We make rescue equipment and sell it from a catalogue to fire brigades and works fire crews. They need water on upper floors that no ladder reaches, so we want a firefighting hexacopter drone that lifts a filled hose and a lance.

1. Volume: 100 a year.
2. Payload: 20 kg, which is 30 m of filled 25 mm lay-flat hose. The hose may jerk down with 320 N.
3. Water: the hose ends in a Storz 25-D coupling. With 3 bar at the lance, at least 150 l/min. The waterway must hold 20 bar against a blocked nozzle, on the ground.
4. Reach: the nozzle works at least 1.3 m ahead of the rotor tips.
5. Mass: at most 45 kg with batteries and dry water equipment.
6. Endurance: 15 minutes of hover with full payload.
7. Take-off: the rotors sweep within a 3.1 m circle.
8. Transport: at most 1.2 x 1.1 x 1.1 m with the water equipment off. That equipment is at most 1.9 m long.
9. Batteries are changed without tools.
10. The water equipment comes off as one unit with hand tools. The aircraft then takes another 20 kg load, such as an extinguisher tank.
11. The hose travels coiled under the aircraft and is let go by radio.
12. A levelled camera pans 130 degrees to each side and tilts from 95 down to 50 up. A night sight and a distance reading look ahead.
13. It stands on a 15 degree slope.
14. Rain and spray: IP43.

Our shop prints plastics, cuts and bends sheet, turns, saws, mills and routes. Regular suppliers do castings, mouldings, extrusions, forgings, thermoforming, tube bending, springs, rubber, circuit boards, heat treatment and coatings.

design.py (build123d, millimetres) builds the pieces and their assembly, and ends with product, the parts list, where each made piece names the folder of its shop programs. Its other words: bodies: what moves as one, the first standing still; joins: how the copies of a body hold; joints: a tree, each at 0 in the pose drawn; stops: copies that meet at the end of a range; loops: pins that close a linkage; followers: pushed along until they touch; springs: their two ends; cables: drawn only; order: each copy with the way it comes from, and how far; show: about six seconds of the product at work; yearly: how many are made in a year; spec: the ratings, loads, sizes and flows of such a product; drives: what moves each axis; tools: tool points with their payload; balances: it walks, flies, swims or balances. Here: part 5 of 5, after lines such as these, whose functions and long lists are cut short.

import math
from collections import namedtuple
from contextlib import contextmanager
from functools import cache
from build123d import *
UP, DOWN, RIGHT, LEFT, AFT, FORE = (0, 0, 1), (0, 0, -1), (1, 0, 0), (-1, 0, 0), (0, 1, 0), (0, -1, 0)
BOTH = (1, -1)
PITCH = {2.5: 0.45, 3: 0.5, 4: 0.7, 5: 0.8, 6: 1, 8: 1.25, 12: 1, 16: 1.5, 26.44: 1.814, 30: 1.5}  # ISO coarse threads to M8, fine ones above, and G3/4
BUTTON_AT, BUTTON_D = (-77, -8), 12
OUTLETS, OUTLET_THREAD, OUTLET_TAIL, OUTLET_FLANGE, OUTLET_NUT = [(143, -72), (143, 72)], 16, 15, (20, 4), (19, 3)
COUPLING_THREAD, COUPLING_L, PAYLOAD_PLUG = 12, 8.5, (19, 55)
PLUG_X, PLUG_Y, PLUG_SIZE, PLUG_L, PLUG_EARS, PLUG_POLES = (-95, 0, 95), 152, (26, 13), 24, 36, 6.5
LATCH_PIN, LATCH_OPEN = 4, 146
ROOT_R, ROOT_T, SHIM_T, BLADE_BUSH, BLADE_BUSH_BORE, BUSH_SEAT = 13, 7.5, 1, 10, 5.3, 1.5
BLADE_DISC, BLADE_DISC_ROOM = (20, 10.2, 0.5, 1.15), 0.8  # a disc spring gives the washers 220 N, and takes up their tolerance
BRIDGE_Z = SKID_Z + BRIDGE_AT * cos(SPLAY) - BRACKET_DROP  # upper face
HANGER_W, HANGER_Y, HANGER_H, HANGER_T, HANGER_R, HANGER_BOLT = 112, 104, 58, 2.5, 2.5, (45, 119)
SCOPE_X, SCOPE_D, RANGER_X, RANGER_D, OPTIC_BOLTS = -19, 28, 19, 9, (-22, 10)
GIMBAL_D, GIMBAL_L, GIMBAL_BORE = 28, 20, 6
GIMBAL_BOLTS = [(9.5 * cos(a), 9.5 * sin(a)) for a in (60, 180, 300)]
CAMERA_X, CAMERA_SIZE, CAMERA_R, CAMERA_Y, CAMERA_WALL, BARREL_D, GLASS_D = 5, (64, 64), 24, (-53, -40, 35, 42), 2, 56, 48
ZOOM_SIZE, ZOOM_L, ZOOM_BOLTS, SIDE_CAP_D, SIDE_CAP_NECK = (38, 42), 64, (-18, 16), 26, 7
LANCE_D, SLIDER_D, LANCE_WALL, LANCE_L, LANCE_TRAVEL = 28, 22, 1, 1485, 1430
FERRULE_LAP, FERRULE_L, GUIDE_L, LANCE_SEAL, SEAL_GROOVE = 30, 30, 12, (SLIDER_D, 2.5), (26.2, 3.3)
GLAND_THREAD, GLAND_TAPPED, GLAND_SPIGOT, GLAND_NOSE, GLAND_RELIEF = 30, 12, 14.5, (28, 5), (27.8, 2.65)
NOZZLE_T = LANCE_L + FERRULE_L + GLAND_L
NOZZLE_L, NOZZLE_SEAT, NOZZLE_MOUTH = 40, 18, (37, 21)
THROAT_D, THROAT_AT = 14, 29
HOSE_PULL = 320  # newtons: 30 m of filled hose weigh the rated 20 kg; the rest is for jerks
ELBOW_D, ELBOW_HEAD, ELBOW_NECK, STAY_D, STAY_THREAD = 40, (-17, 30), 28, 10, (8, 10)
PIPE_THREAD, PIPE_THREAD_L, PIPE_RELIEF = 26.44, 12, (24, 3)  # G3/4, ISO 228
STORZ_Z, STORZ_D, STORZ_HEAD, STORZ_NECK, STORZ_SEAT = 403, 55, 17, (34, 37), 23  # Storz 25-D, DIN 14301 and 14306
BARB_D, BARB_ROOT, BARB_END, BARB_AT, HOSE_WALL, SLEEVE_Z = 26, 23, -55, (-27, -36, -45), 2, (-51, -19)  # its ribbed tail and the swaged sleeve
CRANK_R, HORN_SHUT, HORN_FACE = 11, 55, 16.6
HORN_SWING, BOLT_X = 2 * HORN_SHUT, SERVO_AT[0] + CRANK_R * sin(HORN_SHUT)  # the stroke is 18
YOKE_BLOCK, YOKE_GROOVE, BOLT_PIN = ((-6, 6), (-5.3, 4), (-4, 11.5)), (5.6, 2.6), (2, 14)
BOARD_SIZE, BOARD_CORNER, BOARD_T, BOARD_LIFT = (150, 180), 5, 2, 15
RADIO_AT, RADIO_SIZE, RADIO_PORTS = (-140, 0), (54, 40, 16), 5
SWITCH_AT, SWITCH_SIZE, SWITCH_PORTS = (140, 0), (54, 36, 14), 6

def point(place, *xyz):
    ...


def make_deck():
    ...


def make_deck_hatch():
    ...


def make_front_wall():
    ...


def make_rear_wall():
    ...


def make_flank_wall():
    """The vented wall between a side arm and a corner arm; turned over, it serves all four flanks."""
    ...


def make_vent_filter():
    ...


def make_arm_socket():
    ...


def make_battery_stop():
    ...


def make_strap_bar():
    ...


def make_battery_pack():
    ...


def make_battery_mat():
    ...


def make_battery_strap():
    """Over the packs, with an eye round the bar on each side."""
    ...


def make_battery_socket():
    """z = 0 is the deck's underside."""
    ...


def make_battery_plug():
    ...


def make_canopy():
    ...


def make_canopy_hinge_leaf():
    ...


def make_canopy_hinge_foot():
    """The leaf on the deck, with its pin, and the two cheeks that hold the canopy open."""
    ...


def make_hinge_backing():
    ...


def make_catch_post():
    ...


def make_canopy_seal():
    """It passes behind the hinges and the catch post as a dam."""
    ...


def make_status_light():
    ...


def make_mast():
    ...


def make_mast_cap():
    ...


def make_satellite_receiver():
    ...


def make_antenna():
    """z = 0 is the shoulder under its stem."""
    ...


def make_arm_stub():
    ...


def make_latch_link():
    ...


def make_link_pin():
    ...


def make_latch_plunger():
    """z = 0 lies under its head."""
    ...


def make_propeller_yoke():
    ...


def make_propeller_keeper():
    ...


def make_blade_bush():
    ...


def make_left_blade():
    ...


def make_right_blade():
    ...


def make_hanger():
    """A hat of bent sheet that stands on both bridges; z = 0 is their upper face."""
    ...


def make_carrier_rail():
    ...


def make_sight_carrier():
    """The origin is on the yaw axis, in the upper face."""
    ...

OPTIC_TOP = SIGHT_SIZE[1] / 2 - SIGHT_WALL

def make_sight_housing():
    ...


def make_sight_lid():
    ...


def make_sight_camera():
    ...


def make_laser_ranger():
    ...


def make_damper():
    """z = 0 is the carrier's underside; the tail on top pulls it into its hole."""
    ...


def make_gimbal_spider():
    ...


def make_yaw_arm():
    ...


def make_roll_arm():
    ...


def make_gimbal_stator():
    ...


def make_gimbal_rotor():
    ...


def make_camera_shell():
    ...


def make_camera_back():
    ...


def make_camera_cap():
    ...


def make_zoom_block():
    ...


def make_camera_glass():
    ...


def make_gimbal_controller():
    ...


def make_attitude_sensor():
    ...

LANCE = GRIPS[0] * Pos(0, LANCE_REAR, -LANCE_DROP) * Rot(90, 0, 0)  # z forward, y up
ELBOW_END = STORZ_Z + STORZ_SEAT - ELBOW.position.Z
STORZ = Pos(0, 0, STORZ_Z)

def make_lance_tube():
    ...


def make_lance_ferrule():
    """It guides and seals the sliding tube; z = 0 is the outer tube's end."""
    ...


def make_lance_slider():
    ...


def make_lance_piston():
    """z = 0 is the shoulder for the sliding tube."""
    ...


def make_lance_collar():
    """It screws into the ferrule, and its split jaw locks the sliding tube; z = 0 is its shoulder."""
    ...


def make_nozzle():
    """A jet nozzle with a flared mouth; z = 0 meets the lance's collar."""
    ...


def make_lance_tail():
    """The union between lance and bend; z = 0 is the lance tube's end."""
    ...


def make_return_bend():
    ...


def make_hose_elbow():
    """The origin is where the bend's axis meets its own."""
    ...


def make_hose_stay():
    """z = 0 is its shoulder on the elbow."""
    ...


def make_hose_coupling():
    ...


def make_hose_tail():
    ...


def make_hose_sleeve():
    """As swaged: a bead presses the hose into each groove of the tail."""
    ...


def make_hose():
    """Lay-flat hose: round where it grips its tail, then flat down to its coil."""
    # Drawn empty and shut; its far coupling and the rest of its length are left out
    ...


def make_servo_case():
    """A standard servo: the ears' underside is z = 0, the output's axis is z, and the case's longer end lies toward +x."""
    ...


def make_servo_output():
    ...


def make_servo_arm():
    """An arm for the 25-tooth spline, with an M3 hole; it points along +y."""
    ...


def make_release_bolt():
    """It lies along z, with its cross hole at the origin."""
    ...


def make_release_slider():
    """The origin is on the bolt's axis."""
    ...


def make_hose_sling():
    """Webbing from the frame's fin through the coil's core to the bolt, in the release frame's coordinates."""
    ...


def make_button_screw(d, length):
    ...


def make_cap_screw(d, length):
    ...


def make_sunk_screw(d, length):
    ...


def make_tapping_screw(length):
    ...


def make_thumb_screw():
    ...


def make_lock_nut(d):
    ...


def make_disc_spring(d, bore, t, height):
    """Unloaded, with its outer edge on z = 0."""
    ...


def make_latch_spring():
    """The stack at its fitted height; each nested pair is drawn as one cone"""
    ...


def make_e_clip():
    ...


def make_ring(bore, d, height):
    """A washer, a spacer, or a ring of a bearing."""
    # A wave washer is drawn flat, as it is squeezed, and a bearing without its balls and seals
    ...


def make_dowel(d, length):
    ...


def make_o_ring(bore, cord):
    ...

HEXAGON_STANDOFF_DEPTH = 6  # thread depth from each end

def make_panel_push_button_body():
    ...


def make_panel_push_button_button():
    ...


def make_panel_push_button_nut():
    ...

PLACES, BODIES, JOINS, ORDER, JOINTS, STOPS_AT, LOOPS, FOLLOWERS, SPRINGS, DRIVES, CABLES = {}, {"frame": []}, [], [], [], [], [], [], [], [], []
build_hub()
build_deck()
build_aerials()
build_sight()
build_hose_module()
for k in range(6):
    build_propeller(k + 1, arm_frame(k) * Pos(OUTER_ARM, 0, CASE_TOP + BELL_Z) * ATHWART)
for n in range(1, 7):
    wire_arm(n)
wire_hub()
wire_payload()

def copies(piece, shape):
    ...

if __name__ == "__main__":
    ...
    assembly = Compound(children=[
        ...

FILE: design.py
        *copies("Link pin", make_link_pin()),  # Link pin
        *copies("Latch plunger", make_latch_plunger()),  # Latch plunger
        *copies("Latch spring", make_latch_spring()),  # Latch spring
        *copies("Plunger clip", make_e_clip()),  # Plunger clip
        *copies("Wave washer", make_ring(4.3, 9, 0.5)),  # Wave washer
        *copies("Latch link", make_latch_link()),  # Latch link
        *copies("Arm socket", make_arm_socket()),  # Arm socket
        *copies("Arm stub", make_arm_stub()),  # Arm stub
        *copies("Front wall", make_front_wall()),  # Front wall
        *copies("Vent filter", make_vent_filter()),  # Vent filter
        *copies("Rear wall", make_rear_wall()),  # Rear wall
        *copies("Arming switch", make_panel_push_button_body()),  # Arming switch
        *copies("Arming button", make_panel_push_button_button()),  # Arming button
        *copies("Switch nut", make_panel_push_button_nut()),  # Switch nut
        *copies("Status light", make_status_light()),  # Status light
        *copies("Flank wall", make_flank_wall()),  # Flank wall
        *copies("Deck", make_deck()),  # Deck
        *copies("Battery stop", make_battery_stop()),  # Battery stop
        *copies("Strap bar", make_strap_bar()),  # Strap bar
        *copies("Battery socket", make_battery_socket()),  # Battery socket
        *copies("Catch post", make_catch_post()),  # Catch post
        *copies("Canopy seal", make_canopy_seal()),  # Canopy seal
        *copies("Canopy hinge foot", make_canopy_hinge_foot()),  # Canopy hinge foot
        *copies("Canopy hinge leaf", make_canopy_hinge_leaf()),  # Canopy hinge leaf
        *copies("Lock nut", make_lock_nut(3)),  # Lock nut
        *copies("Deck hatch", make_deck_hatch()),  # Deck hatch
        *copies("Battery mat", make_battery_mat()),  # Battery mat
        *copies("Battery pack", make_battery_pack()),  # Battery pack
        *copies("Battery plug", make_battery_plug()),  # Battery plug
        *copies("Battery strap", make_battery_strap()),  # Battery strap
        *copies("Canopy", make_canopy()),  # Canopy
        *copies("Hinge backing", make_hinge_backing()),  # Hinge backing
        *copies("Thumb screw", make_thumb_screw()),  # Thumb screw
        *copies("Mast", make_mast()),  # Mast
        *copies("Mast cap", make_mast_cap()),  # Mast cap
        *copies("Satellite receiver", make_satellite_receiver()),  # Satellite receiver
        *copies("Antenna", make_antenna()),  # Antenna
        *copies("Hanger", make_hanger()),  # Hanger
        *copies("Sight carrier", make_sight_carrier()),  # Sight carrier
        *copies("Carrier rail", make_carrier_rail()),  # Carrier rail
        *copies("Gimbal controller", make_gimbal_controller()),  # Gimbal controller
        *copies("Sight housing", make_sight_housing()),  # Sight housing
        *copies("Sight camera", make_sight_camera()),  # Sight camera
        *copies("Laser ranger", make_laser_ranger()),  # Laser ranger
        *copies("Sight lid", make_sight_lid()),  # Sight lid
        *copies("Damper", make_damper()),  # Damper
        *copies("Gimbal spider", make_gimbal_spider()),  # Gimbal spider
        *copies("Gimbal stator", make_gimbal_stator()),  # Gimbal stator
        *copies("Gimbal rotor", make_gimbal_rotor()),  # Gimbal rotor
        *copies("Yaw arm", make_yaw_arm()),  # Yaw arm
        *copies("Roll arm", make_roll_arm()),  # Roll arm
        *copies("Camera shell", make_camera_shell()),  # Camera shell
        *copies("Camera cap", make_camera_cap()),  # Camera cap
        *copies("Camera glass", make_camera_glass()),  # Camera glass
        *copies("Zoom block", make_zoom_block()),  # Zoom block
        *copies("Attitude sensor", make_attitude_sensor()),  # Attitude sensor
        *copies("Camera back", make_camera_back()),  # Camera back
        *copies("Lance tube", make_lance_tube()),  # Lance tube
        *copies("Lance ferrule", make_lance_ferrule()),  # Lance ferrule

        *copies("Lance slider", make_lance_slider()),  # Lance slider
        *copies("Lance piston", make_lance_piston()),  # Lance piston
        *copies("Lance seal", make_o_ring(*LANCE_SEAL)),  # Lance seal
        *copies("Lance collar", make_lance_collar()),  # Lance collar
        *copies("Nozzle", make_nozzle()),  # Nozzle
        *copies("Lance tail", make_lance_tail()),  # Lance tail
        *copies("Return bend", make_return_bend()),  # Return bend
        *copies("Hose elbow", make_hose_elbow()),  # Hose elbow
        *copies("Hose stay", make_hose_stay()),  # Hose stay
        *copies("Hose coupling", make_hose_coupling()),  # Hose coupling
        *copies("Hose sleeve", make_hose_sleeve()),  # Hose sleeve
        *copies("Hose tail", make_hose_tail()),  # Hose tail
        *copies("Hose", make_hose()),  # Hose
        *copies("Release bolt", make_release_bolt()),  # Release bolt
        *copies("Release slider", make_release_slider()),  # Release slider
        *copies("Bolt pin", make_dowel(*BOLT_PIN)),  # Bolt pin
        *copies("Servo arm", make_servo_arm()),  # Servo arm
        *copies("Servo case", make_servo_case()),  # Servo case
        *copies("Servo output", make_servo_output()),  # Servo output
        *copies("Hose sling", make_hose_sling()),  # Hose sling
        *copies("Propeller yoke", make_propeller_yoke()),  # Propeller yoke
        *copies("Blade bush", make_blade_bush()),  # Blade bush
        *copies("Blade spring", make_disc_spring(*BLADE_DISC)),  # Blade spring
        *copies("Blade nut", make_lock_nut(5)),  # Blade nut
        *copies("Friction washer", make_ring(BLADE_BUSH + 0.2, 22, SHIM_T)),  # Friction washer
        *copies("Left blade", make_left_blade()),  # Left blade
        *copies("Propeller keeper", make_propeller_keeper()),  # Propeller keeper
        *copies("Right blade", make_right_blade()),  # Right blade
        *copies("Button screw M2.5x12", make_button_screw(2.5, 12)),  # Button screw M2.5x12
        *copies("Button screw M2.5x4", make_button_screw(2.5, 4)),  # Button screw M2.5x4
        *copies("Button screw M2.5x6", make_button_screw(2.5, 6)),  # Button screw M2.5x6
        *copies("Button screw M2.5x8", make_button_screw(2.5, 8)),  # Button screw M2.5x8
        *copies("Button screw M3x10", make_button_screw(3, 10)),  # Button screw M3x10
        *copies("Button screw M3x12", make_button_screw(3, 12)),  # Button screw M3x12
        *copies("Button screw M3x16", make_button_screw(3, 16)),  # Button screw M3x16
        *copies("Button screw M3x4", make_button_screw(3, 4)),  # Button screw M3x4
        *copies("Button screw M3x6", make_button_screw(3, 6)),  # Button screw M3x6
        *copies("Button screw M3x8", make_button_screw(3, 8)),  # Button screw M3x8
        *copies("Button screw M4x10", make_button_screw(4, 10)),  # Button screw M4x10
        *copies("Button screw M4x16", make_button_screw(4, 16)),  # Button screw M4x16
        *copies("Button screw M4x35", make_button_screw(4, 35)),  # Button screw M4x35
        *copies("Button screw M4x5", make_button_screw(4, 5)),  # Button screw M4x5
        *copies("Button screw M4x6", make_button_screw(4, 6)),  # Button screw M4x6
        *copies("Button screw M4x8", make_button_screw(4, 8)),  # Button screw M4x8
        *copies("Button screw M5x12", make_button_screw(5, 12)),  # Button screw M5x12
        *copies("Button screw M6x12", make_button_screw(6, 12)),  # Button screw M6x12
        *copies("Cap screw M3x10", make_cap_screw(3, 10)),  # Cap screw M3x10
        *copies("Cap screw M3x12", make_cap_screw(3, 12)),  # Cap screw M3x12
        *copies("Cap screw M3x4", make_cap_screw(3, 4)),  # Cap screw M3x4
        *copies("Cap screw M3x5", make_cap_screw(3, 5)),  # Cap screw M3x5
        *copies("Cap screw M4x5", make_cap_screw(4, 5)),  # Cap screw M4x5
        *copies("Sunk screw M3x10", make_sunk_screw(3, 10)),  # Sunk screw M3x10
        *copies("Sunk screw M3x8", make_sunk_screw(3, 8)),  # Sunk screw M3x8
        *copies("Sunk screw M4x30", make_sunk_screw(4, 30)),  # Sunk screw M4x30
        *copies("Sunk screw M5x16", make_sunk_screw(5, 16)),  # Sunk screw M5x16
        *copies("Sunk screw M5x30", make_sunk_screw(5, 30)),  # Sunk screw M5x30
        *copies("Tapping screw 2.9x13", make_tapping_screw(13)),  # Tapping screw 2.9x13
        *copies("Tapping screw 2.9x9.5", make_tapping_screw(9.5)),  # Tapping screw 2.9x9.5
    ])


def made(folder, material, finish, **more):
    return {"folder": folder, "material": material, "finish": finish, **more}


def bought(name, material, finish, grams, **more):
    return {"bought": name, "material": material, "finish": finish, "grams": grams, **more}


def thread(d, start, way, length, male=True, pitch=None):
    return {"male": male, "d": d, "pitch": pitch or PITCH[d], "from": start, "to": Vector(start) + Vector(way) * length}


def tapped(d, depth, mouths, way):
    return [thread(d, at, way, depth, False) for at in mouths]


CARBON, ALLOY, HARD_ALLOY, NYLON = "phenolic laminate", "aluminium 6061-T6", "aluminium 7075-T6", "PA12"
WEAVE, DARK, GREY = "#38393b plastic", "#343538 plastic", "#55565a plastic"
BLACK, CRIMSON, SILVER = "#2f3033 anodised aluminium", "#a51c28 anodised aluminium", "aluminium"
STANDARD = {"Button": "ISO7380", "Cap": "ISO4762", "Sunk": "ISO10642", "Tapping": "TAPPING"}
STATOR_UNIT, GIMBAL_MOTOR = "wound stator 96 x 16, 36 slots, 100 rpm/V, 120 A", "brushless gimbal motor 2208, 12 V, hollow shaft, IP54, with two sealed bearings, and potted winding, magnetic encoder and driver"
SERVO_UNIT, LID_HINGE = "waterproof digital servo 40 x 20, 5 V 2 A, 2 N m", "lid hinge 37, stainless, with stop cheeks"
STORZ_UNIT = "Storz coupling 25-D, 2.0 MPa: a half with G3/4 inside thread and gasket, and a half with a ribbed tail for 25 mm hose"
PUSH_BUTTON = "panel push button 12 mm, latching, flush, 2 A"
OUTLET_UNIT = "M12 panel socket, 8 poles, 2 A each, for a 16 mm hole, with gasket, nut and leads, IP67"
PIECES = {
    "Bottom plate": made("bottom_plate", CARBON, WEAVE),
    "Deck": made("deck", CARBON, WEAVE),
    "Deck hatch": made("deck_hatch", CARBON, WEAVE),
    "Front wall": made("front_wall", CARBON, WEAVE),
    "Rear wall": made("rear_wall", CARBON, WEAVE),
    "Flank wall": made("flank_wall", NYLON, DARK),
    "Arm socket": made("arm_socket", ALLOY, BLACK),
    "Mast socket": made("mast_socket", ALLOY, BLACK),
    "Vent filter": made("vent_filter", "foam", "black foam"),
    "Hub post": made("hub_post", ALLOY, CRIMSON),
    "Battery stop": made("battery_stop", ALLOY, BLACK),
    "Strap bar": made("strap_bar", ALLOY, BLACK),
    "Catch post": made("catch_post", ALLOY, BLACK),
    "Canopy": made("canopy", "ASA", "#e3202e plastic"),
    "Canopy seal": made("canopy_seal", "foam", "black foam"),
    "Hinge backing": made("hinge_backing", ALLOY, SILVER),
    "Power board": made("power_board", "FR4", "green"),
    "Controller foam": made("controller_foam", "foam", "grey foam"),
    "Battery mat": made("battery_mat", "foam", "black foam"),
    "Mast clamp": made("mast_clamp", NYLON, DARK),
    "Antenna clamp": made("antenna_clamp", NYLON, DARK),
    "Mast": made("mast", CARBON, WEAVE),
    "Mast cap": made("mast_cap", NYLON, DARK),
    "Arm stub": made("arm_stub", CARBON, WEAVE),
    "Side arm stub": made("side_arm_stub", CARBON, WEAVE),
    "Arm tube": made("arm_tube", CARBON, WEAVE),
    "Inner sleeve": made("inner_sleeve", HARD_ALLOY, BLACK),
    "Outer sleeve": made("outer_sleeve", HARD_ALLOY, BLACK),
    "Pivot pin": made("pivot_pin", "stainless steel 420", "stainless steel"),
    "Pivot bush": made("pivot_bush", "brass C360", "brass"),
    "Latch lever": made("latch_lever", HARD_ALLOY, CRIMSON),
    "Latch link": made("latch_link", "stainless steel 304", "blackened steel"),
    "Link pin": made("link_pin", "stainless steel 420", "stainless steel"),
    "Latch plunger": made("latch_plunger", "stainless steel 420", "stainless steel"),
    "Motor clamp": made("motor_clamp", "aluminium 6063-T6", SILVER),
    "Controller case": made("controller_case", ALLOY, SILVER),
    "Controller cover": made("controller_cover", "aluminium 5052-H32", SILVER),
    "Terminal lid": made("terminal_lid", "aluminium 5052-H32", SILVER),
    "End cap": made("end_cap", ALLOY, SILVER),
    "Tip foot": made("tip_foot", ALLOY, SILVER),
    "Motor base": made("motor_base", ALLOY, SILVER),
    "Bearing spacer": made("bearing_spacer", ALLOY, SILVER),
    "Bell": made("bell", HARD_ALLOY, SILVER),
    "Flux ring": made("flux_ring", "mild steel S235", "#45464a paint"),
    "Motor shaft": made("motor_shaft", "stainless steel 303", "stainless steel"),
    "Propeller yoke": made("propeller_yoke", HARD_ALLOY, BLACK),
    "Propeller keeper": made("propeller_keeper", HARD_ALLOY, BLACK),
    "Blade bush": made("blade_bush", "stainless steel 303", "stainless steel"),
    "Leg flange": made("leg_flange", ALLOY, BLACK),
    "Flange strip": made("flange_strip", ALLOY, SILVER),
    "Leg cup": made("leg_cup", ALLOY, BLACK),
    "Front leg": made("front_leg", CARBON, WEAVE),
    "Rear leg": made("rear_leg", CARBON, WEAVE),
    "Skid tee": made("skid_tee", ALLOY, BLACK),
    "Skid": made("skid", CARBON, WEAVE),
    "Skid pad": made("skid_pad", "foam", "#3a3a3c foam"),
    "Leg collar": made("leg_collar", ALLOY, BLACK),
    "Holder collar": made("holder_collar", ALLOY, BLACK),
    "Bridge collar": made("bridge_collar", ALLOY, BLACK),
    "Bridge": made("bridge", ALLOY, BLACK),
    "Tube fork": made("tube_fork", ALLOY, BLACK),
    "Middle cross tube": made("middle_cross_tube", CARBON, WEAVE),
    "Lower cross tube": made("lower_cross_tube", CARBON, WEAVE),
    "Tank rest": made("tank_rest", NYLON, DARK),
    "Hanger": made("hanger", "aluminium 5052-H32", "#4a4b4e anodised aluminium"),
    "Carrier rail": made("carrier_rail", ALLOY, BLACK),
    "Sight carrier": made("sight_carrier", CARBON, WEAVE),
    "Sight housing": made("sight_housing", NYLON, GREY),
    "Sight lid": made("sight_lid", NYLON, GREY),
    "Gimbal spider": made("gimbal_spider", NYLON, DARK),
    "Yaw arm": made("yaw_arm", NYLON, DARK),
    "Roll arm": made("roll_arm", NYLON, DARK),
    "Camera shell": made("camera_shell", NYLON, GREY),
    "Camera back": made("camera_back", NYLON, GREY),
    "Camera cap": made("camera_cap", NYLON, GREY),
    "Front lance clamp": made("front_lance_clamp", ALLOY, BLACK),
    "Rear lance clamp": made("rear_lance_clamp", ALLOY, BLACK),
    "Lance tube": bought("roll-wrapped carbon-fibre tube 28 x 26 x 1485, with hoop layers, 70 GPa lengthwise, 2.0 MPa", "carbon fibre", WEAVE, 202),
    "Lance slider": bought("roll-wrapped carbon-fibre tube 22 x 20 x 1508, ground outside, with hoop layers, 70 GPa lengthwise, 2.0 MPa", "carbon fibre", WEAVE, 159),
    "Lance piston": made("lance_piston", ALLOY, SILVER),
    "Lance ferrule": made("lance_ferrule", ALLOY, BLACK, threads=tapped(GLAND_THREAD, GLAND_TAPPED, [(0, 0, FERRULE_L)], DOWN)),
    "Lance collar": made("lance_collar", ALLOY, BLACK, threads=[thread(GLAND_THREAD, (0, 0, -GLAND_RELIEF[1]), DOWN, GLAND_SPIGOT - GLAND_NOSE[1] - GLAND_RELIEF[1])]),
    "Nozzle": made("nozzle", NYLON, DARK),
    "Lance tail": made("lance_tail", ALLOY, BLACK),
    "Return bend": made("return_bend", "aluminium 5052-H32", "#b81824 paint"),
    "Hose elbow": made("hose_elbow", ALLOY, SILVER, threads=[thread(PIPE_THREAD, (0, 0, ELBOW_END), UP, PIPE_THREAD_L), *tapped(STAY_THREAD[0], STAY_THREAD[1] + 2, [(0, 0, ELBOW_HEAD[1])], DOWN)]),
    "Hose stay": made("hose_stay", ALLOY, BLACK, threads=[thread(STAY_THREAD[0], (0, 0, -STAY_THREAD[1]), UP, STAY_THREAD[1] - 2)]),
    "Release frame": made("release_frame", NYLON, DARK),
    "Release bolt": made("release_bolt", "stainless steel 304", "stainless steel"),
    "Release slider": made("release_slider", "brass C360", "brass"),
    "Battery pack": bought("lithium polymer pack 12S 45.6 V 22 Ah 25C, with protection board, 100 A fuse and thermistor", "lithium cells in ABS", "#202022 plastic", 5670),
    "Battery strap": bought("hook-and-loop cinch strap 36 x 900", "webbing", "#2a2a2c fabric", 26, flexible=True),
    "Battery socket": bought("keyed anti-spark panel socket, 2 poles, 110 A, 180 A peak", "PA6 and gilded brass", "#2038c0 plastic", 22, threads=tapped(3, 5, [(s * PLUG_EARS / 2, 0, 0) for s in BOTH], DOWN)),
    "Board socket": bought("keyed right-angle board socket, 2 poles, 110 A, 180 A peak", "PA6 and gilded brass", "#2038c0 plastic", 18),
    "Battery plug": bought("keyed anti-spark plug, 2 poles, 110 A, 180 A peak", "PA6 and gilded brass", "#2038c0 plastic", 20),
    "Canopy hinge foot": bought(LID_HINGE, "stainless steel", "blackened steel", 14),
    "Canopy hinge leaf": bought(LID_HINGE, "stainless steel", "chrome", 10),
    "Thumb screw": bought("knurled thumb screw M4 x 12, with collar and locking patch", "stainless steel", "blackened steel", 9, threads=[{"male": True, "d": 4, "pitch": PITCH[4], "from": (0, 0, 0), "to": (0, 0, -12)}]),
    "Flight controller": bought("flight controller with inertial sensors, barometer and two redundant supply inputs, 5 V 0.6 A", "aluminium case", "#4b5563 paint", 110),
    "Radio": bought("data and video radio 2.4 and 5.8 GHz, with a stop output, 12 V 0.8 A", "aluminium case", BLACK, 70, threads=tapped(3, 6, [(s * (RADIO_SIZE[0] / 2 - 6), 0, 0) for s in BOTH], UP)),
    "Payload switch": bought("payload hub with a command input, a video output and two switched payload ports, 12 V and 5 V, 3 A", "aluminium case", BLACK, 45, threads=tapped(3, 6, [(s * (SWITCH_SIZE[0] / 2 - 6), 0, 0) for s in BOTH], UP)),
    "Arming switch": bought(PUSH_BUTTON, "stainless steel 304", "stainless steel", 5, threads=[{"male": True, "d": BUTTON_D, "pitch": 0.75, "from": (0, 0, 0), "to": (0, 0, -12)}]),
    "Arming button": bought(PUSH_BUTTON, "stainless steel 304", "stainless steel", 0.8),
    "Switch nut": bought(PUSH_BUTTON, "nickel brass", "nickel", 1.1, threads=[{"male": False, "d": BUTTON_D, "pitch": 0.75, "from": (0, 0, -2), "to": (0, 0, -5)}]),
    "Status light": bought("LED status module 5 V 0.1 A", "PC", "white plastic", 6),
    "Payload socket": bought(OUTLET_UNIT, "nickel brass", "nickel", 21, threads=[thread(OUTLET_THREAD, (0, 0, 0), UP, OUTLET_TAIL), *tapped(COUPLING_THREAD, COUPLING_L + 1, [(0, 0, -OUTLET_FLANGE[1])], UP)]),
    "Socket nut": bought(OUTLET_UNIT, "nickel brass", "nickel", 2.8, threads=tapped(OUTLET_THREAD, OUTLET_NUT[1], [(0, 0, 0)], UP)),
    "Payload plug": bought("M12 cable plug, 8 poles, keyed, with coupling ring and gland, IP67", "PA6 and nickel brass", DARK, 23, threads=[thread(COUPLING_THREAD, (0, 0, 0), UP, COUPLING_L)]),
    "Board standoff": bought("hexagon standoff M3 x 15, female-female, 5.5 across flats, brass", "brass", "brass", 2.7, threads=tapped(3, HEXAGON_STANDOFF_DEPTH, [(0, 0, 0)], UP) + tapped(3, HEXAGON_STANDOFF_DEPTH, [(0, 0, BOARD_LIFT)], DOWN)),
    "Satellite receiver": bought("satellite receiver with compass, 5 V 0.15 A", "ABS", DARK, 45),
    "Antenna": bought("whip antenna 2.4 and 5.8 GHz", "TPE over brass", DARK, 18),
    "Lead bush": bought("nylon spacer 2.6 x 4 x 5", "PA6", "white plastic", 0.04),
    "Wire bush": bought("nylon spacer 14 x 16 x 7", "PA6", "white plastic", 0.4),
    "Phase grommet": bought("rubber grommet for a 6 mm hole, 6 x 4, 1.5 mm panel", "rubber", "black rubber", 0.23, flexible=True),
    "Speed controller": bought("potted brushless speed controller 120 A, 6 to 12 cells, with opto-isolated input, bullet sockets, phase terminals and lamp output", "FR4 and copper in resin", "#1c1c1e plastic", 110),
    "Position lamp": bought("LED position lamp 24 mm, 5 V 1 W", "PC", "white plastic", 6),
    "Stator": bought(STATOR_UNIT, "electrical steel", "steel", 290),
    "Winding": bought(STATOR_UNIT, "copper", "copper", 170),
    "Magnet ring": bought("magnet ring 101 x 97 x 16, 42 poles, NdFeB N45SH", "NdFeB", "nickel", 66),  # a set of single magnets, drawn as one ring
    "Bearing outer ring": {"bought": "BEARING 6902"},
    "Bearing inner ring": {"bought": "BEARING 6902"},
    "Bearing circlip": bought("bore circlip DIN 472 28 x 1.2, groove 29.4 x 1.3", "spring steel", "blackened steel", 1.8),
    "Bearing spring": bought("wave spring washer for a 28 mm bearing, 27.6 x 23 x 0.3, free height 3.4, 40 N at 1.4", "spring steel", "steel", 0.43, flexible=True),
    "Bearing O-ring": {"bought": "ORING 28x1.5"},
    "Shaft washer": bought("large washer M6, 6.4 x 18 x 1.6", "stainless steel", "stainless steel", 2.8),
    "Left blade": bought("folding carbon propeller blade 34 x 11.2 inch, anticlockwise", "carbon fibre", WEAVE, 62),
    "Right blade": bought("folding carbon propeller blade 34 x 11.2 inch, clockwise", "carbon fibre", WEAVE, 62),
    "Friction washer": bought("thrust washer 10.2 x 22 x 1, steel with a PTFE lining, 140 MPa", "steel and PTFE", "#8a8c88 paint", 2.1),
    "Blade spring": bought("disc spring DIN 2093 C, 20 x 10.2 x 0.5, 254 N, stainless", "stainless spring steel", "stainless steel", 0.91, flexible=True),
    "Lever pin": bought("hardened dowel pin 4 m6 x 18, stainless, ISO 8734", "stainless steel 420", "stainless steel", 1.7),
    "Latch spring": bought("stack of 8 stainless disc springs DIN 2093 A, 10 x 5.2 x 0.5, in four nested pairs, free length 5, 390 N at 4.6", "stainless spring steel", "stainless steel", 1.8, flexible=True),
    "Plunger clip": {"bought": "DIN6799 3.2"},
    "Clamp dowel": {"bought": "ISO2338 3x16", "finish": "stainless steel"},
    "Bolt pin": {"bought": "ISO2338 2x14", "finish": "stainless steel"},
    "Wave washer": {"bought": "DIN137 M4"},
    "Lock nut": {"bought": "ISO10511 M3"},
    "Blade nut": {"bought": "ISO7040 M5"},
    "Damper": bought("gimbal damper ball 14 x 13, for 7 mm holes", "silicone", "#3a3a3c rubber", 2),
    "Sight camera": bought("night sight camera with 3 to 9 x telescope, 12 V 0.3 A", "aluminium and glass", "#121214 plastic", 210, threads=tapped(3, 6.5, [(0, y, OPTIC_TOP) for y in OPTIC_BOLTS], DOWN)),
    "Laser ranger": bought("laser ranger 180 m, 10 kHz, 20 x 3 degrees, 12 V 0.2 A", "aluminium and glass", "#121214 plastic", 120, threads=tapped(3, 6.5, [(0, y, OPTIC_TOP) for y in OPTIC_BOLTS], DOWN)),
    "Gimbal stator": bought(GIMBAL_MOTOR, "aluminium, steel and copper", BLACK, 26, threads=tapped(2.5, 4, [(x, y, 0) for x, y in GIMBAL_BOLTS], UP)),
    "Gimbal rotor": bought(GIMBAL_MOTOR, "aluminium, steel and NdFeB", "#4a4b4e paint", 16, threads=tapped(2.5, 4, [(x, y, GIMBAL_L) for x, y in GIMBAL_BOLTS], DOWN)),
    "Gimbal controller": bought("sealed three-axis gimbal controller with two camera ports, 12 V 2 A", "aluminium case", BLACK, 16),
    "Attitude sensor": bought("inertial sensor module for the gimbal controller, three gyros and three accelerometers, 3.3 V", "FR4", "green", 0.8),
    "Zoom block": bought("zoom camera block 12 MP, 6.7 to 134.5 mm, 12 V 0.4 A", "aluminium and glass", "#18181a plastic", 190, threads=tapped(3, 6.5, [(0, y, CAMERA_SIZE[1] / 2 - 7) for y in ZOOM_BOLTS], DOWN)),
    "Camera glass": bought("coated glass window 48 x 1.5", "glass", "#4a4e55 glass", 7),
    "Lance seal": {"bought": "ORING 22x2.5"},
    "Hose": bought("lay-flat fire hose 25 mm, 2.0 MPa, one coil", "fabric with a TPU liner", "#d8d8d6 fabric", 420, flexible=True),
    "Hose coupling": bought(STORZ_UNIT, "aluminium", SILVER, 85, threads=tapped(PIPE_THREAD, STORZ_NECK[1] - STORZ_SEAT, [(0, 0, STORZ_NECK[1])], DOWN)),
    "Hose tail": bought(STORZ_UNIT, "aluminium", SILVER, 90),
    "Hose sleeve": bought("swage ferrule for 25 mm fire hose, 2.0 MPa", "aluminium", SILVER, 11),
    "Hose sling": bought("webbing sling 12 mm with two eyes", "webbing", "#e6e6e4 fabric", 3, flexible=True),
    "Servo case": bought(SERVO_UNIT, "PA6-GF30", DARK, 57),
    "Servo output": bought(SERVO_UNIT, "brass", "brass", 1.2, threads=tapped(3, 6, [(0, 0, 15.4)], DOWN)),
    "Servo arm": bought("servo arm for a 25-tooth spline, with an M3 hole at 11 mm", "aluminium", BLACK, 1.5, threads=tapped(3, 4, [(0, CRANK_R, HORN_FACE)], DOWN)),
    **{name: {"bought": f"{STANDARD[name.split()[0]]} {name.split()[2]}", "finish": "stainless steel"} for name in PLACES if name.split()[0] in STANDARD and name.split()[1] == "screw"},
}
ARMS = range(1, 7)


def spin(turns):
    return {f"rotor {n}": 360 * turns for n in ARMS}


product = {
    "name": "Firefighting hexacopter with hose module",
    "yearly": 100,
    "pieces": PIECES,
    "bodies": BODIES,
    "joins": JOINS,
    "joints": JOINTS,
    "stops": STOPS_AT,
    "loops": LOOPS,
    "followers": FOLLOWERS,
    "springs": SPRINGS,
    "drives": DRIVES,
    "tools": [{"on": "Hanger-1", "at": (0, 0, BRIDGE_Z + HANGER_H), "payload_kg": 20}],  # a tank hangs here, or 30 m of filled hose
    "balances": True,  # it flies
    "cables": CABLES,
    "order": ORDER,
    "show": [
        {"move": {"lance": LANCE_TRAVEL / 2}, "seconds": 0.6},
        {"move": {**spin(2), "yaw": 70, "roll": -20, "pitch": -45}, "seconds": 1.2, "steady": True},
        {"move": {**spin(4), "yaw": -70, "roll": 25, "pitch": 20}, "seconds": 1.2, "steady": True},
        {"move": {**spin(6), "yaw": 0, "roll": 0, "pitch": 0, "release": HORN_SWING}, "seconds": 1.2, "steady": True},
        {"move": {"lance": 0, "release": 0, **{f"blade {n}a": 90 for n in ARMS}, **{f"blade {n}b": -90 for n in ARMS}}, "seconds": 0.8},
        {"move": {f"latch {n}": LATCH_OPEN for n in ARMS}, "seconds": 0.3},
        {"move": {f"fold {n}": 90 for n in ARMS}, "seconds": 1.2},
    ],
    "spec": {
        "grams": 37600,
        "volts": 45.6,
        "ip": 43,
        "loads": [*[{"on": f"Propeller yoke-{n}", "newtons": 165, "way": UP} for n in (1, 2)], {"on": "Hose tail-1", "newtons": HOSE_PULL, "way": DOWN}, {"on": "Hanger-1", "newtons": 196, "way": DOWN},
                  {"in": "Lance tube-1", "bar": 20}, {"joint": "lance", "newtons": 760}],  # the hose's rated pressure, and its push on a blocked nozzle
        "flows": [{"of": "water", "bar": 20, "in": point(STORZ, 0, 0, BARB_END + 5), "out": point(LANCE, 0, 0, NOZZLE_T + NOZZLE_L - 3), "bore": THROAT_D}],
    },
}
